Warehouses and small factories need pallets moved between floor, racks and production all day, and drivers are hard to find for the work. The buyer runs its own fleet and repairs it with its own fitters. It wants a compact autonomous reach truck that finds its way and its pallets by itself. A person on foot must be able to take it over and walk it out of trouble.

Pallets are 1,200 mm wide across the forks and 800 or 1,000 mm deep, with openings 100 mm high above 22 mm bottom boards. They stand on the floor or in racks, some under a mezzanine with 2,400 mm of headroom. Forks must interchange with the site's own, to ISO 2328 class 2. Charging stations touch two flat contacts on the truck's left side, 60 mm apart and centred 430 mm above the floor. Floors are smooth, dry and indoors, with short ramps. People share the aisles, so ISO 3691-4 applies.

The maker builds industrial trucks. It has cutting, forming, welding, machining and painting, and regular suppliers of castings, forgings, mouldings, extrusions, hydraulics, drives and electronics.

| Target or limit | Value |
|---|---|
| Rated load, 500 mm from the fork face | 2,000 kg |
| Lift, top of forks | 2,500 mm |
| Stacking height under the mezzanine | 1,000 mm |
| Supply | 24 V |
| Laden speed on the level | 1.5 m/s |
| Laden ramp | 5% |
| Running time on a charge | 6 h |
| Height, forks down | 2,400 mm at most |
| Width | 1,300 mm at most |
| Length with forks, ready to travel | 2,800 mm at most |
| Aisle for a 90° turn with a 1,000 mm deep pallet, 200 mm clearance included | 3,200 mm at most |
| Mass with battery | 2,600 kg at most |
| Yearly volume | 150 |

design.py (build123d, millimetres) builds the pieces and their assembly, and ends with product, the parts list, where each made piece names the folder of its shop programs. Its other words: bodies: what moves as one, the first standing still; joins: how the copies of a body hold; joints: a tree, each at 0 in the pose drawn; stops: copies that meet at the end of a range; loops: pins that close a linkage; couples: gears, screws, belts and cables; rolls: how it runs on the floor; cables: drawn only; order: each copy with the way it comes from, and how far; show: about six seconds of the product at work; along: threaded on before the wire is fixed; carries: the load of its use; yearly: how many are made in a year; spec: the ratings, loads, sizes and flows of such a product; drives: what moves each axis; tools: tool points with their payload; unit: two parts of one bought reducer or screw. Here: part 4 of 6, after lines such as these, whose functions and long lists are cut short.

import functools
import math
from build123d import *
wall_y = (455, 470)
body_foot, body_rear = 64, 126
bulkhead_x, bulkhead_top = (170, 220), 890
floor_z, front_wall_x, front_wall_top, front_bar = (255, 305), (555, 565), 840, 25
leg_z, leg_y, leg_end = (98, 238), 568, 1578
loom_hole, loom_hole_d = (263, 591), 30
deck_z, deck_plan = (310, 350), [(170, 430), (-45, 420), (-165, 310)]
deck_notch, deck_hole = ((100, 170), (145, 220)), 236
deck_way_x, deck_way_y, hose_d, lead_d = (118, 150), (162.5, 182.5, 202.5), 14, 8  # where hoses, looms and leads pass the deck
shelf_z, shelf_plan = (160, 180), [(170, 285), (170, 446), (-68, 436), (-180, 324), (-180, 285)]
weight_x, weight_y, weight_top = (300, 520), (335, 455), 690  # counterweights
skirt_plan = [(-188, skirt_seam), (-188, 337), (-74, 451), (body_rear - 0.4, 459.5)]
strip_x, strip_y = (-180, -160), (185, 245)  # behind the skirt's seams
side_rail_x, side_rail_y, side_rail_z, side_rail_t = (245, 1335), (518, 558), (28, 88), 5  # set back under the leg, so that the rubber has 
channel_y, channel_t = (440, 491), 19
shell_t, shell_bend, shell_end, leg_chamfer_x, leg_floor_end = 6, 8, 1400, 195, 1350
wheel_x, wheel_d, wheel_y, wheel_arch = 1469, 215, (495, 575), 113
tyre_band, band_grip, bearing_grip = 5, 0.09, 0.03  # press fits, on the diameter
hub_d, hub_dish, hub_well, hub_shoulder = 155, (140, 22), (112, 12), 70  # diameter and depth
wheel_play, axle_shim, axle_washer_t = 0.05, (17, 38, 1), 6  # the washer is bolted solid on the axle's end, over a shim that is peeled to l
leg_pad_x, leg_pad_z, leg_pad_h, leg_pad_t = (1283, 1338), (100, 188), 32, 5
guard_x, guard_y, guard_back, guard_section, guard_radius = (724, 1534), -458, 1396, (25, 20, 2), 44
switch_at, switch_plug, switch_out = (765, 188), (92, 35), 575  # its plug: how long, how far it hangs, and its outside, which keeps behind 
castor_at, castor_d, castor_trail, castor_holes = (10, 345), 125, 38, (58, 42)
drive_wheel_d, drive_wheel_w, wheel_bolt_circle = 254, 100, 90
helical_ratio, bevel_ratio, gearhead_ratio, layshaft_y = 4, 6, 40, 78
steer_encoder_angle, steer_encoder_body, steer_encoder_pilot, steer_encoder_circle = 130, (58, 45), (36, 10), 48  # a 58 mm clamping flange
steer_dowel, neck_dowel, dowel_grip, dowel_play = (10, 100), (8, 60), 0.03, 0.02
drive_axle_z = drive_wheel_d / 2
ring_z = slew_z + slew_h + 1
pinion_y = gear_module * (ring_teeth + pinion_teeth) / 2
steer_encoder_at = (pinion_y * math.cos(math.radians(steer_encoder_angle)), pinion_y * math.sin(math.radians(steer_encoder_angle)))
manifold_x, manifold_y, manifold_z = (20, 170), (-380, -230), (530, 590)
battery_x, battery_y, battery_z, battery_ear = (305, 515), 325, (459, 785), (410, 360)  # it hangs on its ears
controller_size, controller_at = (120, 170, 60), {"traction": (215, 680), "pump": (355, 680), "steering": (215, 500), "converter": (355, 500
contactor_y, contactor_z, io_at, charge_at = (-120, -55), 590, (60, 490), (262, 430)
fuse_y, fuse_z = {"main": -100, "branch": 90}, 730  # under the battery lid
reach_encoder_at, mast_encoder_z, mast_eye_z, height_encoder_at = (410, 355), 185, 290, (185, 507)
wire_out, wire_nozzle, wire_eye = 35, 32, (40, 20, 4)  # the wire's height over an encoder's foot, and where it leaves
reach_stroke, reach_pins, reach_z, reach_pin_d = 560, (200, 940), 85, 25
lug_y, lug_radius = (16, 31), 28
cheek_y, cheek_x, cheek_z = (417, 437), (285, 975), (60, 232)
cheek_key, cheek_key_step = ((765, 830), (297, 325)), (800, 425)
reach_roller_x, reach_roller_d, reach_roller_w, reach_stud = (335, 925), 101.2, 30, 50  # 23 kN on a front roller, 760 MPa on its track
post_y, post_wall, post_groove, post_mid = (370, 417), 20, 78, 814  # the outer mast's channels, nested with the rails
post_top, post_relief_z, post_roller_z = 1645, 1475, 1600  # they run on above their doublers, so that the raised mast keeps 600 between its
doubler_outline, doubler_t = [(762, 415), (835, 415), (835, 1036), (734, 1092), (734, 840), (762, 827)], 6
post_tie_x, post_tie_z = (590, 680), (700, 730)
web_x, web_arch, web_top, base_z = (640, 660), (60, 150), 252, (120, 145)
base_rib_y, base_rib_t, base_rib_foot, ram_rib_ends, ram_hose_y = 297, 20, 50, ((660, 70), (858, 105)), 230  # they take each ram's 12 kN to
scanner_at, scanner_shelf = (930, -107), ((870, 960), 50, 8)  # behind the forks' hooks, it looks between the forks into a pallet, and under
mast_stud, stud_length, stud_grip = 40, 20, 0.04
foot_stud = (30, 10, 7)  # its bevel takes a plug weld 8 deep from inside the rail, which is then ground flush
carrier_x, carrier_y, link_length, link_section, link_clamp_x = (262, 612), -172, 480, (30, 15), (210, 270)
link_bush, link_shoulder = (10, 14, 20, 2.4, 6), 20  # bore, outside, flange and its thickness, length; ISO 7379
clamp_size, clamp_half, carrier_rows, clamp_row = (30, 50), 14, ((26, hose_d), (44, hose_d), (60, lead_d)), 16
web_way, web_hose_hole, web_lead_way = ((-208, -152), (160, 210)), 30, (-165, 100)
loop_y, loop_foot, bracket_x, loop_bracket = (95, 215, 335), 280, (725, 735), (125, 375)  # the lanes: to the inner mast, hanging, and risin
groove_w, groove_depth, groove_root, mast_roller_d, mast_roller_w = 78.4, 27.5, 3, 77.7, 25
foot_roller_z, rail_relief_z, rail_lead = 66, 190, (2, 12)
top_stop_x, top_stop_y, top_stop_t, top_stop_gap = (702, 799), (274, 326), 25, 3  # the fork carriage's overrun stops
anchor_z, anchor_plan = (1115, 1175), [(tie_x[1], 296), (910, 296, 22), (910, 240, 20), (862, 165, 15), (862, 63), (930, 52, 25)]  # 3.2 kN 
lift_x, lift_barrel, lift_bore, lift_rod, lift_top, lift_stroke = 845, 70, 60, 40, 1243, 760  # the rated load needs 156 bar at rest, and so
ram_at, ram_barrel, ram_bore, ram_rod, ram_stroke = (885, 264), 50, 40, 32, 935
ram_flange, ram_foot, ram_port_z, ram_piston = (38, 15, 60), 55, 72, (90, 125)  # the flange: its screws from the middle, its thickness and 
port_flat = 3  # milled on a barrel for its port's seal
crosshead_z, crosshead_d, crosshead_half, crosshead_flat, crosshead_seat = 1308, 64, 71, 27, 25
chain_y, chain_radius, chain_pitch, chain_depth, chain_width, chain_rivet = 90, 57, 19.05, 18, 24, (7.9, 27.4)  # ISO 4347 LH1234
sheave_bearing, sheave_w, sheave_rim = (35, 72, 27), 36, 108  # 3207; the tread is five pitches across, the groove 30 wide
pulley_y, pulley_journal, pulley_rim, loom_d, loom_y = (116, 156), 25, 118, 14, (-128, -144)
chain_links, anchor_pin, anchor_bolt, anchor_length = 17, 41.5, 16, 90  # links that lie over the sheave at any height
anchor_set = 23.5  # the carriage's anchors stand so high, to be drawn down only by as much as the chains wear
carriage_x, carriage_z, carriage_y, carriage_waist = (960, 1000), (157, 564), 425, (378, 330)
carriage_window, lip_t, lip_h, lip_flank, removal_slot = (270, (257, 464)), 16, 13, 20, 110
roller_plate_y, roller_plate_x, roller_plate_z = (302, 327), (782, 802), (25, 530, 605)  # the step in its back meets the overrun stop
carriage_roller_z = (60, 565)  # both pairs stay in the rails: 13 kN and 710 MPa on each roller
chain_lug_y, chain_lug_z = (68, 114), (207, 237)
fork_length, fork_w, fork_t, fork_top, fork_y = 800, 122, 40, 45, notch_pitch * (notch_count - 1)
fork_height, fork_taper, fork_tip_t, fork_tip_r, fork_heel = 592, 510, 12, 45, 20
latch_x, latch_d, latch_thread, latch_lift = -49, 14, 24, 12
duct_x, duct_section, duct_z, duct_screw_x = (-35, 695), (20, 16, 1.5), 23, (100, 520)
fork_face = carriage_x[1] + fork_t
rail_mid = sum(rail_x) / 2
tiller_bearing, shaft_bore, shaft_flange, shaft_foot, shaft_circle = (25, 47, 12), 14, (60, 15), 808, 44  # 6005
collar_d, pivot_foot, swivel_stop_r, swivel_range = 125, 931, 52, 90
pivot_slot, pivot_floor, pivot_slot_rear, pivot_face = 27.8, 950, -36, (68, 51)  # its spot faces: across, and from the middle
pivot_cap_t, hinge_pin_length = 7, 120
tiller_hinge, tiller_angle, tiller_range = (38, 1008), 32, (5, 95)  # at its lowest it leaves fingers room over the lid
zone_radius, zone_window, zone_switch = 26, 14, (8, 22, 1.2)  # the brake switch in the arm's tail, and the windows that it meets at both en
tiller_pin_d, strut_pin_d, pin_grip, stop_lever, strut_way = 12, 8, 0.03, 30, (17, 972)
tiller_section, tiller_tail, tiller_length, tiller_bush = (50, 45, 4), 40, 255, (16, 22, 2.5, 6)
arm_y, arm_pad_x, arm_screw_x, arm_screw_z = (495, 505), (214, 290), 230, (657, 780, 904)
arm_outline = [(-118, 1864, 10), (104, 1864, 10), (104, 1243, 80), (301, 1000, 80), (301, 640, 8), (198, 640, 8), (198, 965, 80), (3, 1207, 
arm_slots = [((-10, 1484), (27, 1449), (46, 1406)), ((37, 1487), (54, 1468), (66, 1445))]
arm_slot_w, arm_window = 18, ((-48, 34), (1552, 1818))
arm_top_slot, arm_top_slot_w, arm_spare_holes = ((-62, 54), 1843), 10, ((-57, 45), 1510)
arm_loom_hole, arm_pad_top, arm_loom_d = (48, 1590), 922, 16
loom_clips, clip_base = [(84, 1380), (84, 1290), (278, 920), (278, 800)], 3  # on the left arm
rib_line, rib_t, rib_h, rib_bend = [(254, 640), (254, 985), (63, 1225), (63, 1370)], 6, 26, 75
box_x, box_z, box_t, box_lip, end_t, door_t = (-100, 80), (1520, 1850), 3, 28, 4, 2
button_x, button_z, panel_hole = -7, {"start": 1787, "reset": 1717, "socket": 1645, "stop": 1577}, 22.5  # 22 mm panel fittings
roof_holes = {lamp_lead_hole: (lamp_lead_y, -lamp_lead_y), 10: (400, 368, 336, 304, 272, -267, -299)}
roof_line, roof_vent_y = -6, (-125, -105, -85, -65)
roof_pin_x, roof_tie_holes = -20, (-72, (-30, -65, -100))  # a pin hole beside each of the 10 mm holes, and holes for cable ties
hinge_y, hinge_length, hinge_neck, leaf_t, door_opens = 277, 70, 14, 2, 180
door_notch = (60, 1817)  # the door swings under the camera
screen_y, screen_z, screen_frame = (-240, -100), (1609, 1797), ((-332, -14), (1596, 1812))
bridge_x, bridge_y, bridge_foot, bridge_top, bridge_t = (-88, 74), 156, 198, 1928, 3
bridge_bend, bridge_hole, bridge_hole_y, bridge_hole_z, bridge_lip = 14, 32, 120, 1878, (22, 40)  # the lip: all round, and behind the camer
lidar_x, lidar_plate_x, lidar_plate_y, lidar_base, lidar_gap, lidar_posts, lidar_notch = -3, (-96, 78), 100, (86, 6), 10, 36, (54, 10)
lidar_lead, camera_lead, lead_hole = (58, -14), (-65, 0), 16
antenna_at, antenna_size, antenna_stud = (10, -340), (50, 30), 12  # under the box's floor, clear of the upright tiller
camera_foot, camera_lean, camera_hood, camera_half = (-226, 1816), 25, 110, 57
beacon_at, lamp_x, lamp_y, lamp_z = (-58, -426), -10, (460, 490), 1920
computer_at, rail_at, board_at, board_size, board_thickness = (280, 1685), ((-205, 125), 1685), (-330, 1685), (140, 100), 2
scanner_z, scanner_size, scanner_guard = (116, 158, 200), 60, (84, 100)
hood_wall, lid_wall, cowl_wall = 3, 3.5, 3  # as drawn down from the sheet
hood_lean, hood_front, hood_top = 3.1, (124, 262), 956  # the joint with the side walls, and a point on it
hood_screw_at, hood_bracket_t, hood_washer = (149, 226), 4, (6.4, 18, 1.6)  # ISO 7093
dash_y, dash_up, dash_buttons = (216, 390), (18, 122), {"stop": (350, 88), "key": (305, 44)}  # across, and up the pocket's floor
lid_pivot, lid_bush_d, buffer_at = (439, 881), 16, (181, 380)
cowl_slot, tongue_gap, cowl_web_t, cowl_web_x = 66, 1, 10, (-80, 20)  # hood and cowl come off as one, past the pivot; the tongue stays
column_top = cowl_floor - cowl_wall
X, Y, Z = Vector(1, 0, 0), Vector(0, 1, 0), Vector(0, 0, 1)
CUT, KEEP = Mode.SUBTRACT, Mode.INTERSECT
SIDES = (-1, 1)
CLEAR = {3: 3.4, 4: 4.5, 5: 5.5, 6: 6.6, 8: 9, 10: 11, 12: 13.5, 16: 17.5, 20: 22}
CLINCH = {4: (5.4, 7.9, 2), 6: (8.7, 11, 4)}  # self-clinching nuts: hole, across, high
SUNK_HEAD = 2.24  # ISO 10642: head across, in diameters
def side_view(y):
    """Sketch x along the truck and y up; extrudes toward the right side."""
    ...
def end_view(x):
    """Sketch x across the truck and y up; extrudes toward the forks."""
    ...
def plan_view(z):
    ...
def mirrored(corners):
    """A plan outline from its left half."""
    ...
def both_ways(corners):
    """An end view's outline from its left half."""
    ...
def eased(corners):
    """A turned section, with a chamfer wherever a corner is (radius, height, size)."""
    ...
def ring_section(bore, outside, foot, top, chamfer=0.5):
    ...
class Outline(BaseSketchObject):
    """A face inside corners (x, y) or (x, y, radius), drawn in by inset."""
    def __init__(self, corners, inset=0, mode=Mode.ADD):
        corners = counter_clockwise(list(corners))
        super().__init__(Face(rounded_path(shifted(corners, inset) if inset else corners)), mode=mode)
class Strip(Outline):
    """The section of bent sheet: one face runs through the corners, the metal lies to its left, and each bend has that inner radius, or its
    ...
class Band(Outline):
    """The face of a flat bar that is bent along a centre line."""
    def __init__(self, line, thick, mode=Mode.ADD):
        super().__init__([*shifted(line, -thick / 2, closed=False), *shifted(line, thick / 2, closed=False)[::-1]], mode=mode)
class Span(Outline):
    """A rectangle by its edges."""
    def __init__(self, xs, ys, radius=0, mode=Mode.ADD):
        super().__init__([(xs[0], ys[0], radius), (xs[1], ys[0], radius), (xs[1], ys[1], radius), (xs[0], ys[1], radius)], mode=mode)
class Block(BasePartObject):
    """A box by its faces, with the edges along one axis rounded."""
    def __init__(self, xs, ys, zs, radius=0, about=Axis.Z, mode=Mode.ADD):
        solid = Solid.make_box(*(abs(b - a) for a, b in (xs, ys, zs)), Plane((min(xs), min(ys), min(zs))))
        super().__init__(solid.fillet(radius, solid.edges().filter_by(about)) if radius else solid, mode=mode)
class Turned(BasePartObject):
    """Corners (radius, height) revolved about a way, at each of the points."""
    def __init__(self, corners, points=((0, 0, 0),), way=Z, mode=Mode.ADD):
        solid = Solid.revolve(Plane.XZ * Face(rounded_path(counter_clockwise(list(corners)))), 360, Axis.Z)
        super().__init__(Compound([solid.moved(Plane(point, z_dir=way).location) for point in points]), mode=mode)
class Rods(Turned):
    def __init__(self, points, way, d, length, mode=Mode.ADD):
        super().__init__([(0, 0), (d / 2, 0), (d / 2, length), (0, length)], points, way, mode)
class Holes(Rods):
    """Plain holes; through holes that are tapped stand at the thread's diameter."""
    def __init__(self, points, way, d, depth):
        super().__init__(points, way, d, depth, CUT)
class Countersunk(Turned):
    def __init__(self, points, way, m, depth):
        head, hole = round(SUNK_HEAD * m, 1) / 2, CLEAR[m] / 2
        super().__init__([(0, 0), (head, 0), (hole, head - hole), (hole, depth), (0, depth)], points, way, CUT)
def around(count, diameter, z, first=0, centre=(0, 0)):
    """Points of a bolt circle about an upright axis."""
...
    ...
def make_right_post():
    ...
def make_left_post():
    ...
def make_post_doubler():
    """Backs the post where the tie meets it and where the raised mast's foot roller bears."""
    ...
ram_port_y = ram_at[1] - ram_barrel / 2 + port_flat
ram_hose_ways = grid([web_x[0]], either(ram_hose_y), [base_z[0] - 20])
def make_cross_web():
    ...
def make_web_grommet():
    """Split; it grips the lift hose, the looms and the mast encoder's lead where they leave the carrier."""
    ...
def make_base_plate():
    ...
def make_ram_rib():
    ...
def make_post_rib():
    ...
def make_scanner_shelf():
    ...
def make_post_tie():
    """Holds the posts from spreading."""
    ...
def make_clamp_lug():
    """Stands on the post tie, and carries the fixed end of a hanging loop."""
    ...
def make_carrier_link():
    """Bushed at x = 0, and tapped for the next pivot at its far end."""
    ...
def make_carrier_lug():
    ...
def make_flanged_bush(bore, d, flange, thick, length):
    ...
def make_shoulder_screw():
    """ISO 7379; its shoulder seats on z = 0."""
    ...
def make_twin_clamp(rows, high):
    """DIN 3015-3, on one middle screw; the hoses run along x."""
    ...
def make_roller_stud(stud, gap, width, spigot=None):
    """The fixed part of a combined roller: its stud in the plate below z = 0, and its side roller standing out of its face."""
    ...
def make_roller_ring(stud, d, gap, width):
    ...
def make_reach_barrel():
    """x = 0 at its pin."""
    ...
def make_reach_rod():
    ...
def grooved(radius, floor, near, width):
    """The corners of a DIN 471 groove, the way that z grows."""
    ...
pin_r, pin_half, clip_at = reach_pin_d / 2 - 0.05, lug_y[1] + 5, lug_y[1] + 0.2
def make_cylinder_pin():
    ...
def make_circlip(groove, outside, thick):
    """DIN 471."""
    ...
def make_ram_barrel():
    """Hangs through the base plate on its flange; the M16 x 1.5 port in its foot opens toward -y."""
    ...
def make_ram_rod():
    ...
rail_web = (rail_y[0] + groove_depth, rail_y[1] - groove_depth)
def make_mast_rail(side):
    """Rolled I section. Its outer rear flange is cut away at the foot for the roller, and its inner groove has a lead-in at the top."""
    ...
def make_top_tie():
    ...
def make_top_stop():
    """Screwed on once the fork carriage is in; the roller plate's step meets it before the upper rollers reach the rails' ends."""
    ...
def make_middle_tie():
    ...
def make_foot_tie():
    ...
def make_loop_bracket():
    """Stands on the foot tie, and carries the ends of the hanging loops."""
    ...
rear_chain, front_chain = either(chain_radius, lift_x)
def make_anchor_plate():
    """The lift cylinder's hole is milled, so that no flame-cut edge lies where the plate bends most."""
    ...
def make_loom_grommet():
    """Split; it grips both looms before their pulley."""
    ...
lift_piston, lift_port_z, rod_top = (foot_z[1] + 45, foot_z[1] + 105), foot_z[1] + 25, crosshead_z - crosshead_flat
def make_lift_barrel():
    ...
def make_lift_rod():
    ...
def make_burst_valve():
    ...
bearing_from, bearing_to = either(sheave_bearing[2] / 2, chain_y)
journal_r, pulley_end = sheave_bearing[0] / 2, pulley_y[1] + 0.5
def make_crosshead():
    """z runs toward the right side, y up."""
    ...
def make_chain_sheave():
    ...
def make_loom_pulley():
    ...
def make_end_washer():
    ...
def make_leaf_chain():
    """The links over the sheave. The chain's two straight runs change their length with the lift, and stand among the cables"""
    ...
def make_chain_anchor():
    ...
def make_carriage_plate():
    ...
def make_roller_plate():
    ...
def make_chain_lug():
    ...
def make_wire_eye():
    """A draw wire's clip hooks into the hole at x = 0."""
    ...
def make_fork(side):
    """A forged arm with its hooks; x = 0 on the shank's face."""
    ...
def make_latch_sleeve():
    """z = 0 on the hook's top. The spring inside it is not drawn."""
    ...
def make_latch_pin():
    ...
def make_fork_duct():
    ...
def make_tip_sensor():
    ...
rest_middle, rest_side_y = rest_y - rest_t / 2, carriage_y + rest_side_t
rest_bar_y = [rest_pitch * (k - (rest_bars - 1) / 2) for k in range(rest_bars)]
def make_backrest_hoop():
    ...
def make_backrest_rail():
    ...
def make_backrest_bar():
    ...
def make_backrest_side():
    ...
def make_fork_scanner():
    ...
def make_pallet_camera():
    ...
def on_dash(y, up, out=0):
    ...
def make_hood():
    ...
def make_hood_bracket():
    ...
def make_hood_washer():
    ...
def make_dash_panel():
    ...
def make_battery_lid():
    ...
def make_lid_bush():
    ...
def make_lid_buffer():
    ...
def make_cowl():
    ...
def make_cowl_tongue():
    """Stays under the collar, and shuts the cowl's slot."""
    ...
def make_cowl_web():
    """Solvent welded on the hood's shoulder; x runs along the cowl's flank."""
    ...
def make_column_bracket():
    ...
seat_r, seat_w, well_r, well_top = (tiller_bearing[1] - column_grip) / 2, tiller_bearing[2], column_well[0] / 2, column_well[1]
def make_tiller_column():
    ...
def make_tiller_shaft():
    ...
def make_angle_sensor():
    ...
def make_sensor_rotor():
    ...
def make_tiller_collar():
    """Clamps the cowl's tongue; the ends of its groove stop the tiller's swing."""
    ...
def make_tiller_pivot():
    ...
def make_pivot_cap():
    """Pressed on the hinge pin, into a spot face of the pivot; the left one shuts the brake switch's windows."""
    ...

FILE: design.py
# Arms and control box
def make_arm(side):
    thick = arm_y[1] - arm_y[0]
    with BuildPart() as arm:
        with BuildSketch(side_view(max(side * y for y in arm_y))):
            Outline(arm_outline)
            for points in arm_slots:
                SlotArc(Edge.make_three_point_arc(*points), arm_slot_w, mode=CUT)
            (start, end), z = arm_top_slot
            SlotCenterPoint(((start + end) / 2, z), (end, z), arm_top_slot_w, mode=CUT)
            if side < 0:
                Span(*arm_window, 16, mode=CUT)
            else:
                with Locations(arm_loom_hole):
                    Circle(loom_hole_d / 2, mode=CUT)
        extrude(amount=thick)
        if side > 0:
            Holes(onto("Loom clip screw", y=arm_out), -Y, 4, thick)
        Holes(grid(arm_spare_holes[0], [side * arm_out], [arm_spare_holes[1]]), -side * Y, CLEAR[6], thick)
        Countersunk(spots("Arm screw", side), -side * Y, 10, thick)
        Countersunk(spots("Box screw", side), -side * Y, 6, thick)
    return arm.part


def make_right_arm():
    return make_arm(-1)


def make_left_arm():
    return make_arm(1)


def make_arm_pad():
    thick = arm_y[0] - wall_y[1]
    with BuildPart() as pad:
        with BuildSketch(side_view(arm_y[0])):
            Span(arm_pad_x, (rib_line[0][1], arm_pad_top), 6)
        extrude(amount=thick)
        Holes(onto("Arm screw", 1, y=arm_y[0]), -Y, CLEAR[10], thick)
    return pad.part


def make_loom_clip():
    """z = 0 on the arm; the loom lies along y, and snaps in from above."""
    axis = clip_base + arm_loom_d / 2
    with BuildPart() as clip:
        Block(either(arm_loom_d / 2 + 2), either(7), (0, axis + 5))
        Holes([(0, -7, axis)], Y, arm_loom_d, 14)
        Holes([(0, 0, axis + 5)], -Z, 9, axis + 5 - clip_base)
        Countersunk([(0, 0, clip_base)], -Z, 4, clip_base)
    return clip.part


rib_path = [rib_line[0], *((*corner, rib_bend) for corner in rib_line[1:-1]), rib_line[-1]]


def make_arm_rib():
    with BuildPart() as rib:
        with BuildSketch(side_view(rib_h / 2)):
            Band(rib_path, rib_t)
        extrude(amount=rib_h)
    return rib.part


def make_box_shell():
    (rear, front), (floor, roof) = box_x, box_z
    with BuildPart() as shell:
        with BuildSketch(side_view(box_y)):
            Strip([(rear, floor + box_lip), (rear, floor), (front, floor), (front, roof), (rear, roof), (rear, roof - box_lip)], box_t, box_t)
        extrude(amount=2 * box_y)
        for d, places in roof_holes.items():
            Holes(grid([roof_line], places, [roof]), -Z, d, box_t)
        Holes(grid([roof_pin_x], roof_holes[10], [roof]), -Z, CLEAR[3], box_t)
        Holes(grid(roof_tie_holes[:1], roof_tie_holes[1], [roof]), -Z, CLEAR[5], box_t)
        with BuildSketch(plan_view(roof)):
            with Locations([(roof_line, y) for y in roof_vent_y]):
                SlotOverall(60, 6)
            with Locations(beacon_at, lidar_lead, camera_lead):
                Circle(lead_hole / 2)
        extrude(amount=-box_t, mode=CUT)
        Holes([p for name in ("Bridge screw", "Beacon screw", "Lamp bracket screw") for p in onto(name, z=roof)], -Z, CLINCH[4][0], box_t)
        Holes(onto("Box leaf screw", z=floor), Z, CLINCH[4][0], box_t)
        Holes([(*antenna_at, floor)], Z, panel_hole, box_t)
        Holes(onto("Door corner screw", x=rear) + onto("Filler screw", x=rear), X, CLINCH[4][0], box_t)
        Holes(onto("Computer screw", x=box_back) + onto("Mounting rail screw", x=box_back), X, 3, box_t)
        Holes(onto("Board screw", x=box_back), X, 4.2, box_t)
    return shell.part


def make_box_end(side):
    (rear, front), (floor, roof), out, ease = box_x, box_z, side * box_y, box_t + 1
    inside = (floor + box_t, roof - box_t)
    lip = [(front - box_t, out), (rear, out), (rear, out - side * (box_lip + 4))]
    with BuildPart() as end:
        with BuildSketch(plan_view(inside[0])):
            Strip(lip[::side], end_t, end_t)
        extrude(amount=inside[1] - inside[0])
        with BuildSketch(side_view(box_y)):
            Outline([(rear + 3 * end_t, inside[0]), (front - box_t - ease, inside[0]), (front - box_t, inside[0] + ease), (front - box_t, inside[1] - ease), (front - box_t - ease, inside[1]), (rear + 3 * end_t, inside[1]),
                     (rear + 3 * end_t, roof - box_lip - 2), (rear, roof - box_lip - 2), (rear, floor + box_lip + 2), (rear + 3 * end_t, floor + box_lip + 2)])
        extrude(amount=2 * box_y, mode=KEEP)
        Holes(onto("Box screw", side, y=out), -side * Y, CLINCH[6][0], end_t)
        Holes(onto("Door side screw", side, x=rear), X, CLINCH[4][0], end_t)
        if side < 0:
            Holes(grid([button_x], [out], button_z.values()), Y, panel_hole, end_t)
        else:
            Holes([(arm_loom_hole[0], out, arm_loom_hole[1])], -Y, loom_hole_d, end_t)
    return end.part


def make_right_box_end():
    return make_box_end(-1)


def make_left_box_end():
    return make_box_end(1)


screen_body = [(low + 22, high - 22) for low, high in screen_frame]
glass_room = [(low - 1.5, high + 1.5) for low, high in (screen_y, screen_z)]


def make_box_door():
    with BuildPart() as door:
        with BuildSketch(end_view(door_x)):
            Span(either(box_y - 1.5), box_z)
            Span(either(door_notch[0]), (door_notch[1], box_z[1]), mode=CUT)
            Span(*((low - 1, high + 1) for low, high in screen_body), 2, mode=CUT)
        extrude(amount=door_t)
        Holes(spots("Door corner screw") + spots("Door side screw"), X, CLEAR[5], door_t)
        Holes(onto("Door leaf screw", x=door_x) + onto("Screen screw", x=door_x) + spots("Door blanking screw"), X, CLINCH[4][0], door_t)
    return door.part


def make_door_filler():
    with BuildPart() as filler:
        with BuildSketch(end_view(door_x)):
            Span(either(door_notch[0] - 1.5), (door_notch[1] + 1.5, box_z[1]))
        extrude(amount=door_t)
        Holes(spots("Filler screw"), X, CLEAR[4], door_t)
    return filler.part


knuckle_r, knuckle_pin_d, leaf_y = 6.5, 6, either(hinge_length / 2 - 2)
knuckle_at = Vector(door_x - knuckle_r - 0.3, 0, box_z[0] - leaf_t)


def make_box_leaf():
    """With the hinge's pin, and the lugs that the open door hangs against."""
    half, open_face = hinge_length / 2, 2 * knuckle_at.X - door_x + leaf_t
    with BuildPart() as leaf:
        Turned(eased([(0, -half), (knuckle_r, -half, 1.5), (knuckle_r, half, 1.5), (0, half)]), [knuckle_at], Y)
        Block((knuckle_at.X, box_x[0] + 30), leaf_y, (knuckle_at.Z, box_z[0]))
        Block((open_face, knuckle_at.X + 2), leaf_y, (knuckle_at.Z - 14, knuckle_at.Z))
        Block(either(knuckle_r + 0.3, knuckle_at.X), either(hinge_neck / 2 + 0.2), either(15, knuckle_at.Z), mode=CUT)
        Rods([knuckle_at - Y * hinge_neck], Y, knuckle_pin_d, 2 * hinge_neck)
        Holes(moved(spots("Box leaf screw", 1), -Y * hinge_y), Z, CLEAR[4], leaf_t)
    return leaf.part


def make_door_leaf():
    faces, foot = (door_x - leaf_t, door_x), knuckle_at.Z + knuckle_r
    with BuildPart() as leaf:
        Block(faces, leaf_y, (foot, box_z[0] + box_lip + 16))
        Block(faces, either(hinge_neck / 2), (knuckle_at.Z + 2, foot))
        Rods([knuckle_at - Y * hinge_neck / 2], Y, 2 * knuckle_r - 0.4, hinge_neck)
        Holes([knuckle_at - Y * hinge_neck / 2], Y, knuckle_pin_d + 0.1, hinge_neck)
        Holes(moved(spots("Door leaf screw", 1), -Y * hinge_y), X, CLEAR[4], leaf_t)
    return leaf.part


def make_screen_case():
    with BuildPart() as case:
        Block((door_x - 3, door_x), *screen_frame, 4, Axis.X)
        Block((door_x, door_x + 36), *screen_body, 3, Axis.X)
        Block((door_x - 3, door_x - 1), *glass_room, mode=CUT)
        Holes(spots("Screen screw"), X, CLEAR[4], 3)
    return case.part


def make_screen_gasket():
    """Foam, 3 thick, squeezed to 2"""
    with BuildPart() as gasket:
        Block((door_x - 4, door_x - 1), screen_y, screen_z)
        Block((door_x - 4, door_x - 1), *((low + 6, high - 6) for low, high in glass_room), mode=CUT)
    return gasket.part


def make_screen_glass():
    with BuildPart() as glass:
        Block((door_x - 5, door_x - 3), screen_y, screen_z)
    return glass.part


def make_lidar_bridge():
    foot, middle = box_z[1] + bridge_t, sum(bridge_x) / 2
    with BuildPart() as bridge:
        with BuildSketch(end_view(bridge_x[0])):
            Strip(both_ways([(bridge_foot, foot), (bridge_y, foot), (bridge_y, bridge_top, bridge_bend)]), bridge_t, bridge_t)
        extrude(amount=bridge_x[1] - bridge_x[0])
        Holes(grid([middle], either(bridge_hole_y), [bridge_top]), -Z, bridge_hole, bridge_t)
        Holes([(middle, -bridge_y, bridge_hole_z)], Y, bridge_hole, 2 * bridge_y)
        Holes([(*lidar_lead, bridge_top)], -Z, lead_hole, bridge_t)
        Holes(spots("Bridge screw"), -Z, CLEAR[4], bridge_t)
        Holes(onto("Lidar plate screw", z=bridge_top) + onto("Lidar base screw", z=bridge_top), -Z, CLINCH[4][0], bridge_t)
    return bridge.part


def make_bridge_lip():
    """Stiffens the bridge's rear edge, and carries the camera's cheeks."""
    (side, middle), inside, under, foot = bridge_lip, bridge_y - bridge_t, bridge_top - bridge_t, box_z[1] + 2 * bridge_t
    with BuildPart() as lip:
        with BuildSketch(end_view(bridge_x[0])):
            Outline(both_ways([(camera_half + 4, under - middle), (camera_half + 4, under - side, 4), (inside - side, under - side, 10), (inside - side, foot), (inside, foot), (inside, under, bridge_bend)]))
        extrude(amount=bridge_t)
    return lip.part


def make_lidar_plate():
    with BuildPart() as plate:
        with BuildSketch(plan_view(bridge_top)):
            Span(lidar_plate_x, either(lidar_plate_y), 5)
        extrude(amount=bridge_t)
        Holes(spots("Lidar plate screw") + onto("Lidar base screw", z=bridge_roof), -Z, CLEAR[4], bridge_t)
        Holes([(*lidar_lead, bridge_roof)], -Z, lead_hole, bridge_t)
    return plate.part


def make_grommet(bore, hole, panel):
    """The panel's upper face is z = 0."""
    waist, lip = hole / 2, hole / 2 + 1.5
    return turned([(bore / 2, -panel - 3), (waist - 1, -panel - 3), (lip, -panel), (waist, -panel), (waist, 0), (lip + 1, 0), (lip + 1, 2, 1), (bore / 2, 2)])


def make_lidar_spacer():
    return turned(ring_section(CLEAR[4], 14, 0, lidar_gap))


def make_lidar_base():
    wide, thick = lidar_base
    with BuildPart() as base:
        with BuildSketch(plan_view(lidar_z - thick)):
            Span(either(wide / 2, lidar_x), either(wide / 2), 5)
            with Locations((lidar_x, 0)), PolarLocations(wide / 2, 4):
                RectangleRounded(2 * lidar_notch[1], lidar_notch[0], 5, mode=CUT)
        extrude(amount=thick)
        Holes(spots("Lidar base screw"), -Z, CLEAR[4], thick)
        Holes(spots("Lidar screw"), Z, CLEAR[3], thick)
    return base.part


def make_lidar():
    with BuildPart() as lidar:
        Block(either(32.5, lidar_x), either(32.5), (lidar_z, lidar_z + 24), 10)
        Turned([(0, 24), (29, 24), (29, 30), (27, 30), (27, 70, 26), (0, 70)], [(lidar_x, 0, lidar_z)])
        Rods([(lidar_x + 30, lidar_lead[1], lidar_z + 14)], X, 9, 12)
        Holes(onto("Lidar screw", z=lidar_z), Z, 3, 7)
    return lidar.part


def make_camera_plate():
    with BuildPart() as plate:
        with BuildSketch(plan_view(-bridge_t)):
            Span(either(camera_half), (0, camera_hood), 4)
            with Locations((0, camera_hood - 32)):
                SlotOverall(60, 20, mode=CUT)
        extrude(amount=bridge_t)
        Holes(grid(either(22), [35], [0]), -Z, CLEAR[4], bridge_t)
    return plate.part


def make_camera_cheek():
    on_plate = lambda up, behind: tuple(camera_plane.from_local_coords((0, up, -behind)))[::2]
    under = bridge_top - bridge_t
    with BuildPart() as cheek:
        with BuildSketch(side_view(bridge_t / 2)):
            Outline([on_plate(2, bridge_t), on_plate(2, 26), (*on_plate(92, 26), 10), (bridge_x[0], on_plate(92, 26)[1]), (bridge_x[0], under), (on_plate(camera_hood, bridge_t)[0] + 10, under), on_plate(camera_hood, bridge_t)])
        extrude(amount=bridge_t)
    return cheek.part


def make_camera():
    with BuildPart() as camera:
        Block(either(48), (18, camera_hood - 18), (-bridge_t - 25, -bridge_t), 8, Axis.Y)
        Rods(grid((-30, 0, 30), [18], [-bridge_t - 12.5]), -Y, 14, 2)
        Holes(grid(either(22), [35], [-bridge_t]), -Z, 4, 8)
    return camera.part


def make_beacon_base():
    with BuildPart() as base:
        Turned([(0, 0), (41, 0), (41, 8, 2), (26, 8), *(c for z in (24, 32, 40) for c in grooved(26, 25, z, 2)), (26, 46), (0, 46)])
        Holes(around(3, 66, 0, 90), Z, CLEAR[4], 8)
    return base.part


def make_beacon_lens():
    return turned([(0, 46), (26, 46), (26, 86, 5), (0, 86)])


def make_lamp_bracket():
    foot = box_z[1]
    with BuildPart() as bracket:
        with BuildSketch(end_view(-18)):
            Strip([(lamp_y[0], foot), (lamp_y[1], foot), (lamp_y[1], lamp_z + 14)], 3, 3)
        extrude(amount=36)
        Holes(moved(spots("Lamp bracket screw", 1), -X * lamp_x), -Z, CLEAR[4], 3)
        Holes(onto("Lamp screw", 1, x=0), Y, CLEAR[6], 3)
    return bracket.part


lamp_outline = [(0, -14, 3), (28, -30, 4), (56, -34, 3), (70, -2, 3), (32, 26, 6), (0, 16, 3)]  # out from the bracket, and up from the screw
lamp_yoke = (29, 17, 26)  # half its width, half that of the case in it, and the length of its ears
lens_from, lens_to = (Vector(0, lamp_y[1] + y, lamp_z + z) for y, z, _ in lamp_outline[2:4])
lens_plane = Plane((lens_from + lens_to) / 2, x_dir=X, z_dir=(lens_to - lens_from).cross(X))


def make_lamp_case():
    """It tapers back into the yoke that it is aimed in."""
    back, (half, tail, ears) = lamp_y[1], lamp_yoke
    with BuildPart() as case:
        with BuildSketch(end_view(-33)):
            Outline([(back + y, lamp_z + z, r) for y, z, r in lamp_outline])
        extrude(amount=66)
        chamfer([e for e in case.edges() if abs(e.center().X) > 32], 2)
        with BuildSketch(plan_view(lamp_z - 40)):
            Outline([(x, y, *r) for y, x, *r in mirrored([(back, tail), (back + ears - 4, half - 3, 20), (back + ears + 18, 34), (back + 80, 34)])])
        extrude(amount=80, mode=KEEP)
        Block(either(half), (back, back + 3), either(11, lamp_z))
        for side in SIDES:
            Block((side * (half - 3), side * half), (back, back + ears), either(11, lamp_z), 2, Axis.X)
        Rods([(-half - 4, back + ears - 10, lamp_z)], X, 10, 2 * half + 8)
        Holes([(0, back, lamp_z)], Y, 6, 12)
    return case.part


def make_lamp_lens():
    with BuildPart() as lens:
        with BuildSketch(lens_plane):
            RectangleRounded(58, 26, 10)
        extrude(amount=2)
    return lens.part


def make_computer():
    y, z = computer_at
    with BuildPart() as computer:
        Block((box_back - 3, box_back), either(135, y), either(75, z), 4, Axis.X)
        Block((box_back - 56, box_back - 3), either(112, y), either(75, z))
        with Locations(grid([box_back - 56], [y + 16 * k for k in range(-6, 7)], [z])):  # cooling fins
            Box(20, 5, 150)
        Holes(spots("Computer screw"), X, CLEAR[3], 3)
    return computer.part


def make_mounting_rail():
    """EN 60715 top hat rail, 35 x 7.5."""
    z = rail_at[1]
    with BuildPart() as rail:
        with BuildSketch(side_view(rail_at[0][1])):
            Outline([(box_back - x, z + s * v) for s in SIDES for x, v in [(0, 13.5), (6.5, 13.5), (6.5, 17.5), (7.5, 17.5), (7.5, 12.5), (1, 12.5)][::s]])
        extrude(amount=rail_at[0][1] - rail_at[0][0])
        Holes(spots("Mounting rail screw"), X, CLEAR[3], 1)
    return rail.part


rail_modules = {"Safety controller": (-185, 90, 100), "Ethernet switch": (-90, 45, 90), "Wi-Fi client": (-40, 40, 80), "Terminal block": (5, 100, 50)}  # from, width, depth


def make_rail_module(name):
    start, wide, deep = rail_modules[name]
    z = rail_at[1]
    with BuildPart() as module:
        Block((box_back - 7.5 - deep, box_back - 4), (start, start + wide), either(deep / 2, z), 3, Axis.Y)
        Block((box_back - 7.5, box_back), (start, start + wide), either(17.5, z), mode=CUT)
    return module.part


def make_antenna():
    """A puck on a hollow M22 stud; the panel's face is z = 0."""
    d, high = antenna_size
    return turned([(0, -antenna_stud), (11, -antenna_stud), (11, 0), (d / 2, 0), (d / 2 - 2, high, 8), (0, high)])


def make_interface_board():
    with BuildPart() as board:
        with BuildSketch():
            RectangleRounded(*board_size, 3)
            with GridLocations(board_size[0] - 10, board_size[1] - 10, 2, 2):
                Circle(1.6, mode=CUT)
        extrude(amount=board_thickness)
    return board.part


guard_back_x = (skirt_plan[0][0] - 8, skirt_plan[0][0])
scanner_x = (guard_back_x[0] - scanner_size, guard_back_x[0])


def make_scanner_guard():
    (deep, wide), (low, _, high) = scanner_guard, scanner_z
    reach = (guard_back_x[1] - deep, guard_back_x[1])
    with BuildPart() as guard:
        Block(reach, either(wide / 2), (low - 16, high + 4), 8)
        Block((reach[0] + 8, guard_back_x[0]), either(wide / 2 - 8), (low - 10, high + 4), 3, mode=CUT)
        Block((reach[0], guard_back_x[0] - 10), either(wide / 2), (low - 2, high - 22), mode=CUT)
        for side in SIDES:  # stub legs at the free corners
            Block((reach[0] + 2, reach[0] + 14), (side * (wide / 2 - 14), side * (wide / 2 - 2)), (high - 34, high - 20), 4)
        Block(guard_back_x, either(wide / 2 - 22), (low, scanner_z[1] - 6), 5, Axis.X, mode=CUT)
        Holes(onto("Scanner screw", x=guard_back_x[1]), -X, CLEAR[5], 8)
        Holes([(guard_back_x[1], 0, scanner_z[1] + 12)], -X, 14, 8)
    return guard.part


def make_scanner_body():
    with BuildPart() as body:
        Block(scanner_x, either(scanner_size / 2), scanner_z[1:], 4)
        Holes(onto("Scanner screw", x=scanner_x[1]), -X, 5, 12)
    return body.part


def make_scanner_optics():
    with BuildPart() as optics:
        Turned([(0, scanner_z[0]), (22, scanner_z[0], 4), (25, scanner_z[1]), (0, scanner_z[1])], [(sum(scanner_x) / 2, 0, 0)])
    return optics.part


# Standard parts
SOCKET_HEAD = {3: (5.5, 2.5), 4: (7, 3), 5: (8.5, 4), 6: (10, 5), 8: (13, 6), 10: (16, 8), 12: (18, 10), 16: (24, 14)}  # across, key
BUTTON_HEAD = {4: (7.6, 2.2), 5: (9.5, 2.75), 6: (10.5, 3.3), 8: (14, 4.4)}  # across, high
HEX_HEAD = {8: (13, 5.3), 10: (16, 6.4), 12: (18, 7.5), 16: (24, 10)}  # across flats, high


@functools.cache
def make_screw(standard):
    kind, size = standard.split(" M")
    m, length = map(int, size.split("x"))
    r, key = m / 2, SOCKET_HEAD[m][1] * (1 if kind == "ISO4762" else 0.7)
    if kind == "ISO4762":
        head = [(r, 0), (SOCKET_HEAD[m][0] / 2, 0), (SOCKET_HEAD[m][0] / 2, 0.9 * m), (SOCKET_HEAD[m][0] / 2 - 0.1 * m, m), (0, m)]
    elif kind == "ISO7380":
        across, high = BUTTON_HEAD[m]
        head = [(r, 0), (across / 2, 0), (across / 2, 0.15 * high), (0.45 * across, 0.4 * high), (0.21 * across, high), (0, high)]
    elif kind == "ISO10642":
        head = [(r, r - SUNK_HEAD * r), (SUNK_HEAD * r, 0), (0, 0)]
    else:
        head = [(r, 0), (0, 0)]
    with BuildPart() as screw:
        Turned([(0, -length), (r - 0.5, -length), (r, 0.5 - length), *head])
        with BuildSketch(plan_view(head[-1][1])):
            RegularPolygon((HEX_HEAD[m][0] if kind == "ISO4017" else key) / 2, 6, major_radius=False)
        if kind == "ISO4017":
            extrude(amount=HEX_HEAD[m][1])
        else:
            extrude(amount=-0.35 * m, mode=CUT)
    return screw.part


def make_nut(m, high):
    with BuildPart() as nut:
        with BuildSketch():
            RegularPolygon(HEX_HEAD[m][0] / 2, 6, major_radius=False)
            Circle(m / 2, mode=CUT)
        extrude(amount=high)
    return nut.part


def make_clinch_nut(m):
    hole, across, high = CLINCH[m]
    return turned([(m / 2, -0.9), (hole / 2, -0.9), (hole / 2, 0), (across / 2, 0), (across / 2, high), (m / 2, high)])


def make_dowel(d, length):
    return turned(eased([(0, 0), (d / 2, 0, d / 10), (d / 2, length, d / 10), (0, length)]))


def make_standoff():
    return turned([(1.5, 0), (2.1, 0), (2.1, 12), (1.5, 12)])


def fitted(name):
    """The screws of that name, each in its place."""
    return [facing(point, -way_of(name, point)) * make_screw(screws[name][0]) for point in spots(name)]


def nuts_for(name):
    """Their clinch nuts."""
    nut = make_clinch_nut(size_of(name)[0])
    return [facing(Vector(point) + way * clinched[name][1], way) * nut for point in spots(name) for way in [way_of(name, point)]]


# Placing the second of a pair; the right one comes first
def both(left, to_right):
    return [to_right * left, left]


def slid(span):
    return Pos(0, -sum(span), 0)


def spun(x=0):
    return Pos(2 * x, 0, 0) * Rot(0, 0, 180)


def flipped(z=0):
    return Pos(0, 0, 2 * z) * Rot(180, 0, 0)


def placed(piece, places):
    return [place * piece for place in places]


def sides(y, x=0, z=0):
    return [Pos(x, side * y, z) for side in SIDES]


def outward(xs, ys, zs):
    """Round pieces whose z axis points away from the truck's middle, the right side's first."""
    return [facing((x, side * y, z), side * Y, Z) for side in SIDES for x in xs for y in ys for z in zs]


def on_axle(*ys):
    return outward([wheel_x], ys, [wheel_z])


def on_panel(name, out=0):
    """A fitting of the control box's end plate, or of the dash."""
    if name in button_z:
        return facing((button_x, -box_y - out, button_z[name]), -Y)
    return facing(on_dash(*dash_buttons[name.split()[-1]], 2 + out), dash_plane.z_dir, -Y)


reach_rollers, foot_rollers = outward(reach_roller_x, [cheek_y[1]], [leg_mid]), outward([post_mid], [rail_web[1]], [foot_roller_z])
post_rollers = [facing((rail_mid, side * (post_y[1] - post_wall), post_roller_z), -side * Y) for side in SIDES]
carriage_rollers = outward([rail_mid], [roller_plate_y[1]], carriage_roller_z)
reach_gap, mast_gap = channel_y[1] - channel_t - 2 - reach_roller_w - cheek_y[1], 2.5
castors, forks = sides(castor_at[1], castor_at[0]), sides(fork_y, fork_face)
latches = [fork * Pos(latch_x, 0, fork_height) for fork in forks]
encoders = [Pos(*reach_encoder_at, floor_z[0]) * flipped(), facing((web_x[1], 0, mast_encoder_z), X, Z), facing((carriage_x[0], *height_encoder_at), -X, -Z)]
wire_eyes = [Pos(web_x[1] + wire_out, 0, mast_eye_z) * spun(), Pos(carriage_x[0] - wire_out, height_encoder_at[0], base_z[1])]
elbows = [*(facing(port, Y, -Z) for port in manifold_ports[:-1]), *(facing((ram_at[0], side * ram_port_y, ram_port_z), -side * Y, -X) for side in SIDES)]
rams = both(Pos(*ram_at, 0), spun(ram_at[0]))
carrier_pivots = [*(link.position for link in links), Vector(carrier_x[1], carrier_y, link_z[0])]  # under the bushed end of each link, and under the lug
pivot_screws = [facing(pivot + Z * (link_section[1] + link_bush[3]), -Z) for pivot in carrier_pivots[:2]] + [Pos(carrier_pivots[2] - Z * link_bush[3])]
hose_clamps = [facing((x, side * y, z), way, Z) for x, y, z, way in ((post_tie_x[1], loop_y[1], loop_z[0], X), (bracket_x[0], loop_y[0], loop_z[1], -X)) for side in SIDES]
zone_face = tiller_plane.origin - tiller_plane.x_dir * zone_radius + Y * (tiller_section[0] / 2 + zone_switch[2])
on_drive_axle, on_crosshead = facing((0, 0, drive_axle_z), Y, Z), facing((lift_x, 0, crosshead_z), -Y, X)
on_steer_encoder = Pos(*steer_encoder_at, measuring_z) * Rot(0, 0, steer_encoder_angle + 180)
wheel_bearings = [facing((wheel_x, side * (wheel_y[0] + land), wheel_z), side * way * Y, Z) for side in SIDES for land, way in zip(hub_land, SIDES)]  # back to back, the cups on the hub's land
on_pinion, on_tiller = Pos(0, pinion_y, ring_z) * Rot(0, 0, -90), tiller_plane.location

chain_ends = [Pos(x, side * chain_y, z) for x, z in ((rear_chain, anchor_z[1]), (front_chain, chain_lug_z[1] + anchor_set)) for side in SIDES]
nut_places = [Pos(x, side * chain_y, z) for x, z in ((rear_chain, anchor_z[0]), (front_chain, chain_lug_z[0])) for side in SIDES]
nut_h, thin_nut_h = 14.8, 8
panel_fittings = [*button_z, "dash stop", "dash key"]
on_antenna = facing((*antenna_at, box_z[0]), -Z)
chamfer_angle = math.degrees(math.atan2(chamfer_way.Y, chamfer_way.X))
board_plane = Plane((board_x, *board_at), x_dir=-Y, z_dir=-X)

if __name__ == "__main__":
    assembly = Compound(children=[
        make_bulkhead(),  # Bulkhead-1
        make_battery_floor(),  # Battery floor-1
        make_front_wall(),  # Front wall-1
        make_front_bar(),  # Front bar-1
        make_right_wall(),  # Right wall-1
        make_left_wall(),  # Left wall-1
        make_deck(),  # Deck-1
        *both(make_deck_grommet(), slid(deck_notch[1])),  # Deck grommet
        *both(make_castor_shelf(), flipped(sum(shelf_z) / 2)),  # Castor shelf
        *[Pos(x, 0, reach_z) * lug for pair in [both(make_cylinder_lug(), slid(lug_y))] for x in reach_pins for lug in pair],  # Cylinder lug
        *both(make_counterweight(), spun(sum(weight_x) / 2)),  # Counterweight
        make_ballast_slab(),  # Ballast slab-1
        *both(make_tail_weight(), flipped((shelf_z[1] + deck_z[0]) / 2)),  # Tail weight
        make_right_skirt(),  # Right skirt-1
        make_left_skirt(),  # Left skirt-1
        *both(make_skirt_strip(), spun(sum(strip_x) / 2)),  # Skirt strip
        make_skirt_panel(),  # Skirt panel-1
        make_bumper_plate(),  # Bumper plate-1
        make_rear_edge(),  # Rear safety edge-1
        *both(make_side_rail(), spun(sum(side_rail_x) / 2)),  # Side rail
        *placed(make_rail_sleeve(), [Pos(p) for p in onto("Side rail screw", z=0)]),  # Rail sleeve
        *both(make_side_edge(), spun(sum(side_rail_x) / 2)),  # Side safety edge
        make_right_channel(),  # Right channel-1
        make_left_channel(),  # Left channel-1
        make_right_leg_shell(),  # Right leg shell-1
        make_left_leg_shell(),  # Left leg shell-1
        *placed(make_leg_end_plate(), [Pos(body_rear, side * wall_y[1], 0) * Rot(0, 0, side * chamfer_angle) * Pos(0, -side * shell_t / 2, 0) for side in SIDES]),  # Leg end plate
        *[Pos(0, 0, leg_z[0] + shell_t / 2) * plate for plate in both(make_leg_floor(), flipped())],  # Leg floor
        make_right_nose(),  # Right nose-1
        make_left_nose(),  # Left nose-1
        *placed(make_axle_heel(), sides(sum(channel_y) / 2, wheel_x)),  # Axle heel
        *placed(make_leg_pad(), [place for z in leg_pad_z for place in sides(leg_y + leg_pad_t / 2, 0, z)]),  # Leg pad
        *placed(make_reach_stop(), sides((sum(channel_y) - channel_t) / 2)),  # Reach stop
        make_guard_hook(),  # Guard hook-1
        *placed(make_guard_tab(), [Pos(guard_x[0], guard_y, leg_z[1]), Pos(guard_back, guard_y, guard_line[-1][1] + guard_section[1] / 2 - guard_section[2])]),  # Guard tab
        facing(plug_root, Y, plug_way) * make_reach_switch(),  # Reach switch-1
        *placed(make_stub_axle(), on_axle(channel_y[1])),  # Stub axle
        *placed(make_wheel_hub(), on_axle(wheel_y[0])),  # Wheel hub
        *placed(make_tyre_band(), on_axle(wheel_y[0])),  # Tyre band
        *placed(make_tyre(hub_d + 2 * tyre_band, wheel_d, hub_w), on_axle(wheel_y[0])),  # Load tyre
        *placed(make_bearing_cone(), wheel_bearings),  # Wheel bearing inner ring
        *placed(make_bearing_cup(), wheel_bearings),  # Wheel bearing outer ring
        *placed(make_axle_shim(), on_axle(channel_y[1] + axle_end)),  # Axle shim
        *placed(make_axle_washer(), on_axle(hub_face + wheel_play)),  # Axle washer
        *placed(make_hub_cap(), on_axle(hub_face)),  # Hub cap
        *placed(make_castor_plate(), castors),  # Castor plate
        *placed(make_castor_fork(), castors),  # Castor fork
        *placed(make_castor_wheel(), [place * facing((-castor_trail, 0, castor_d / 2), Y) for place in castors]),  # Castor wheel

        make_slewing_outer_ring(),  # Slewing outer ring-1
        make_slewing_inner_ring(),  # Slewing inner ring-1
        Pos(0, 0, ring_z) * make_ring_gear(),  # Ring gear-1
        make_gearbox_housing(),  # Gearbox housing-1
        Pos(neck_dowel_at) * make_dowel(*neck_dowel),  # Neck dowel-1
        make_gearbox_pinion(),  # Gearbox pinion-1
        Pos(0, layshaft_y, 0) * make_gearbox_layshaft(),  # Gearbox layshaft-1
        on_drive_axle * make_gearbox_output(),  # Gearbox output-1
        on_drive_axle * make_drive_wheel_centre(),  # Drive wheel centre-1
        on_drive_axle * Pos(0, 0, -drive_wheel_w / 2) * make_tyre(210, drive_wheel_d, drive_wheel_w),  # Drive tyre-1
        make_motor_housing(),  # Motor housing-1
        make_motor_stator(),  # Motor stator-1
        make_motor_rotor(),  # Motor rotor-1
        make_drive_brake(),  # Drive brake-1
        make_drive_encoder(),  # Drive encoder-1
        make_steering_spacer(),  # Steering spacer-1
        make_steering_plate(),  # Steering plate-1
        *placed(make_dowel(*steer_dowel), [facing(top, -Z) for top in steer_dowels]),  # Steering dowel
        make_home_switch(),  # Home switch-1
        make_steering_encoder(),  # Steering encoder-1
        on_steer_encoder * make_measuring_shaft(),  # Measuring shaft-1
        on_steer_encoder * make_measuring_pinion(),  # Measuring pinion-1
        make_gearhead_case(),  # Gearhead case-1
        Pos(0, pinion_y, 0) * make_gearhead_input(),  # Gearhead input-1
        on_pinion * make_gearhead_output(),  # Gearhead output-1
        on_pinion * make_steering_key(),  # Steering key-1
        on_pinion * make_steering_pinion(),  # Steering pinion-1
        make_servo_case(),  # Servo case-1
        Pos(0, pinion_y, 0) * make_servo_rotor(),  # Servo rotor-1

        make_manifold(),  # Manifold-1
        make_oil_tank(),  # Oil tank-1
        make_gear_pump(),  # Gear pump-1
        make_pump_motor(),  # Pump motor-1
        *placed(make_solenoid_valve(), [facing((manifold_x[0], y, sum(manifold_z) / 2 + 5), -X) for y in valve_y]),  # Solenoid valve
        *placed(make_hose_elbow(), elbows),  # Hose elbow
        facing(manifold_ports[-1], Y) * make_pressure_sensor(),  # Pressure sensor-1
        make_heat_plate(),  # Heat plate-1
        Pos(heat_face, *controller_at["traction"]) * make_controller(),  # Traction controller-1
        Pos(heat_face, *controller_at["pump"]) * make_controller(),  # Pump controller-1
        Pos(heat_face, *controller_at["steering"]) * make_controller(),  # Steering controller-1
        Pos(heat_face, *controller_at["converter"]) * make_controller(),  # Converter-1
        *placed(make_switchgear(66), [Pos(bulkhead_x[0], y, contactor_z) for y in contactor_y]),  # Main contactor
        Pos(bulkhead_x[1], fuse_y["main"], fuse_z) * spun() * make_switchgear(30),  # Main fuse-1
        Pos(bulkhead_x[1], fuse_y["branch"], fuse_z) * spun() * make_switchgear(30),  # Branch fuses-1
        Pos(bulkhead_x[0], *io_at) * make_io_module(),  # Body IO module-1
        make_charge_plate(),  # Charge plate-1
        *placed(make_charge_contact(), [Pos(charge_at[0], wall_y[1] + 15, z) for z in either(30, charge_at[1])]),  # Charge contact
        make_battery_case(),  # Battery case-1
        *placed(make_battery_cell(), [Pos(sum(battery_x) / 2, (cell_size[1] + 2) * (k - 3.5), cell_foot) for k in range(8)]),  # Battery cell
        make_battery_manager(),  # Battery manager-1
        make_battery_plug(),  # Battery plug-1
        *placed(make_draw_wire_encoder(), encoders),  # Draw-wire encoder
        *placed(make_wire_eye(), wire_eyes),  # Wire eye

        *both(make_reach_cheek(), slid(cheek_y)),  # Reach cheek
        *both(make_cheek_key(), flipped(sum(cheek_key[1]) / 2)),  # Cheek key
        Pos(switch_at[0], -cheek_y[1], switch_at[1]) * make_switch_flag(),  # Switch flag-1
        facing(spots("Target screw")[0], -Y) * make_switch_target(),  # Switch target-1
        make_right_post(),  # Right post-1
        make_left_post(),  # Left post-1
        *both(make_post_doubler(), slid((post_y[1], post_y[1] + doubler_t))),  # Post doubler
        make_cross_web(),  # Cross web-1
        make_base_plate(),  # Base plate-1
        *both(make_ram_rib(), slid((base_rib_y - base_rib_t, base_rib_y))),  # Ram rib
        *both(make_post_rib(), slid((base_rib_y, cheek_y[0]))),  # Post rib
        make_post_tie(),  # Post tie-1
        *placed(make_clamp_lug(), sides(loop_y[1])),  # Clamp lug
        make_scanner_shelf(),  # Scanner shelf-1
        Pos(*scanner_at, base_z[1]) * flipped() * make_fork_scanner(),  # Fork scanner-1
        make_web_grommet(),  # Web grommet-1
        *placed(make_grommet(hose_d, web_hose_hole, web_x[1] - web_x[0]), [facing(way, -X) for way in ram_hose_ways]),  # Hose grommet
        facing((web_x[0], *web_lead_way), -X) * make_grommet(lead_d, web_hose_hole, web_x[1] - web_x[0]),  # Lead grommet-1
        *placed(make_carrier_link(), links),  # Carrier link
        make_carrier_lug(),  # Carrier lug-1
        *placed(make_flanged_bush(*link_bush), [place for pivot in carrier_pivots for place in (facing(pivot, -Z), Pos(pivot + Z * link_section[1]))]),  # Carrier bush
        *placed(make_shoulder_screw(), pivot_screws),  # Carrier pivot screw
        *placed(make_twin_clamp(carrier_rows, carrier_clamp_h), link_clamps),  # Carrier clamp
        *placed(make_twin_clamp([(clamp_row, hose_d)], hose_clamp_h), hose_clamps),  # Hose clamp
        *placed(make_roller_stud(reach_stud, reach_gap, reach_roller_w), reach_rollers),  # Reach roller stud
        *placed(make_roller_ring(reach_stud, reach_roller_d, reach_gap, reach_roller_w), reach_rollers),  # Reach roller ring
        *placed(make_roller_stud(mast_stud, mast_gap, mast_roller_w), post_rollers + carriage_rollers),  # Mast roller stud
        *placed(make_roller_ring(mast_stud, mast_roller_d, mast_gap, mast_roller_w), post_rollers + carriage_rollers),  # Mast roller ring
        *placed(make_roller_stud(mast_stud, mast_gap, mast_roller_w, foot_stud), foot_rollers),  # Foot roller stud
        *placed(make_roller_ring(mast_stud, mast_roller_d, mast_gap, mast_roller_w), foot_rollers),  # Foot roller ring
        Pos(reach_pins[0], 0, reach_z) * make_reach_barrel(),  # Reach barrel-1
        Pos(reach_pins[0], 0, reach_z) * make_reach_rod(),  # Reach rod-1
        *placed(make_cylinder_pin(), [facing((x, 0, reach_z), Y) for x in reach_pins]),  # Cylinder pin
        *placed(make_circlip(23.9, 31, 1.2), [*(facing((x, side * (clip_at + 0.05), reach_z), side * Y) for x in reach_pins for side in SIDES), Pos(0, 0, well_top - 1.25)]),  # Circlip 25
        *placed(make_ram_barrel(), rams),  # Ram barrel
        *placed(make_ram_rod(), rams),  # Ram rod
        make_mast_rail(-1),  # Right mast rail-1
        make_mast_rail(1),  # Left mast rail-1
        make_top_tie(),  # Top tie-1
        *both(make_top_stop(), slid(top_stop_y)),  # Top stop
        make_middle_tie(),  # Middle tie-1
        make_foot_tie(),  # Foot tie-1
        make_loop_bracket(),  # Loop bracket-1
        make_anchor_plate(),  # Anchor plate-1
        make_loom_grommet(),  # Loom grommet-1
        Pos(lift_x, 0, 0) * make_lift_barrel(),  # Lift barrel-1
        Pos(lift_x, 0, 0) * make_lift_rod(),  # Lift rod-1
        facing((lift_x, lift_barrel / 2 - port_flat, lift_port_z), Y) * make_burst_valve(),  # Burst valve-1
        on_crosshead * make_crosshead(),  # Crosshead-1
        *placed(make_inner_ring(*sheave_bearing), outward([lift_x], [bearing_from], [crosshead_z])),  # Sheave bearing inner ring
        *placed(make_outer_ring(*sheave_bearing), outward([lift_x], [bearing_from], [crosshead_z])),  # Sheave bearing outer ring
        *placed(make_chain_sheave(), outward([lift_x], [chain_y], [crosshead_z])),  # Chain sheave
        *placed(make_circlip(33, 42, 1.5), outward([lift_x], [bearing_to + 0.05], [crosshead_z])),  # Circlip 35
        on_crosshead * Pos(0, 0, sum(pulley_y) / 2) * make_loom_pulley(),  # Loom pulley-1
        *placed(make_end_washer(), [on_crosshead * Pos(0, 0, pulley_end), on_pinion * flipped()]),  # End washer
        *placed(make_leaf_chain(), sides(chain_y)),  # Leaf chain
        *placed(make_chain_anchor(), chain_ends),  # Chain anchor
        *placed(make_nut(anchor_bolt, nut_h), [place * Pos(0, 0, -nut_h) for place in nut_places]),  # Anchor nut
        *placed(make_nut(anchor_bolt, thin_nut_h), [place * Pos(0, 0, z) for place, z in zip(nut_places, [-nut_h - thin_nut_h] * 2 + [chain_lug_z[1] - chain_lug_z[0]] * 2)]),  # Anchor lock nut
        make_carriage_plate(),  # Carriage plate-1
        *both(make_roller_plate(), slid(roller_plate_y)),  # Roller plate
        *placed(make_chain_lug(), sides(chain_y)),  # Chain lug
        forks[0] * make_fork(-1),  # Right fork-1
        forks[1] * make_fork(1),  # Left fork-1
        *placed(make_latch_sleeve(), latches),  # Latch sleeve
        *placed(make_latch_pin(), latches),  # Latch pin
        *placed(make_fork_duct(), [place * turn for place, turn in zip(sides(fork_inside - duct_section[0] / 2, fork_face, duct_z), (flipped(), Pos()))]),  # Fork duct
        *placed(make_tip_sensor(), sides(fork_inside - duct_section[0] / 2, fork_face)),  # Tip sensor
        make_backrest_hoop(),  # Backrest hoop-1
        make_backrest_rail(),  # Backrest rail-1
        *placed(make_backrest_bar(), [Pos(0, y, 0) for y in rest_bar_y]),  # Backrest bar
        *both(make_backrest_side(), slid((carriage_y, rest_side_y))),  # Backrest side
        Pos(sum(carriage_x) / 2, 0, carriage_window[1][0]) * make_pallet_camera(),  # Pallet camera-1

        make_hood(),  # Hood-1
        *placed(make_hood_washer(), [Pos(p) for p in onto("Hood screw", z=hood_top)]),  # Hood washer
        *placed(make_hood_bracket(), sides(hood_screw_at[1])),  # Hood bracket
        dash_plane.location * make_dash_panel(),  # Dash panel-1
        lid_plane.location * make_battery_lid(),  # Battery lid-1
        *placed(make_lid_bush(), [facing((lid_pivot[0], side * wall_y[0], lid_pivot[1]), -side * Y, Z) for side in SIDES]),  # Lid bush
        *placed(make_lid_buffer(), sides(buffer_at[1], buffer_at[0], bulkhead_top)),  # Lid buffer
        make_cowl(),  # Cowl-1
        make_cowl_tongue(),  # Cowl tongue-1
        *placed(make_cowl_web(), [cowl_sides[side].offset(side * (cowl_wall + cowl_web_t / 2)).location for side in SIDES]),  # Cowl web
        make_column_bracket(),  # Column bracket-1
        make_tiller_column(),  # Tiller column-1
        *placed(make_inner_ring(*tiller_bearing), [Pos(0, 0, well_top), Pos(0, 0, column_top - seat_w)]),  # Tiller bearing inner ring
        *placed(make_outer_ring(*tiller_bearing), [Pos(0, 0, well_top), Pos(0, 0, column_top - seat_w)]),  # Tiller bearing outer ring
        make_tiller_shaft(),  # Tiller shaft-1
        make_angle_sensor(),  # Angle sensor-1
        make_sensor_rotor(),  # Sensor rotor-1
        make_tiller_collar(),  # Tiller collar-1
        make_tiller_pivot(),  # Tiller pivot-1
        *placed(make_pivot_cap(), outward([tiller_hinge[0]], [pivot_face[1]], [tiller_hinge[1]])),  # Pivot cap
        Pos(swivel_stop_r, 0, pivot_floor - 28) * make_dowel(tiller_pin_d, 28),  # Swing stop pin-1
        facing(stop_pin - Y * 50, Y) * make_dowel(tiller_pin_d, 100),  # Tiller stop pin-1
        facing((tiller_hinge[0], -hinge_pin_length / 2, tiller_hinge[1]), Y) * make_dowel(tiller_pin_d, hinge_pin_length),  # Tiller hinge pin-1
        facing(strut_top - Y * tiller_section[0] / 2, Y) * make_dowel(strut_pin_d, tiller_section[0]),  # Gas spring pin-1
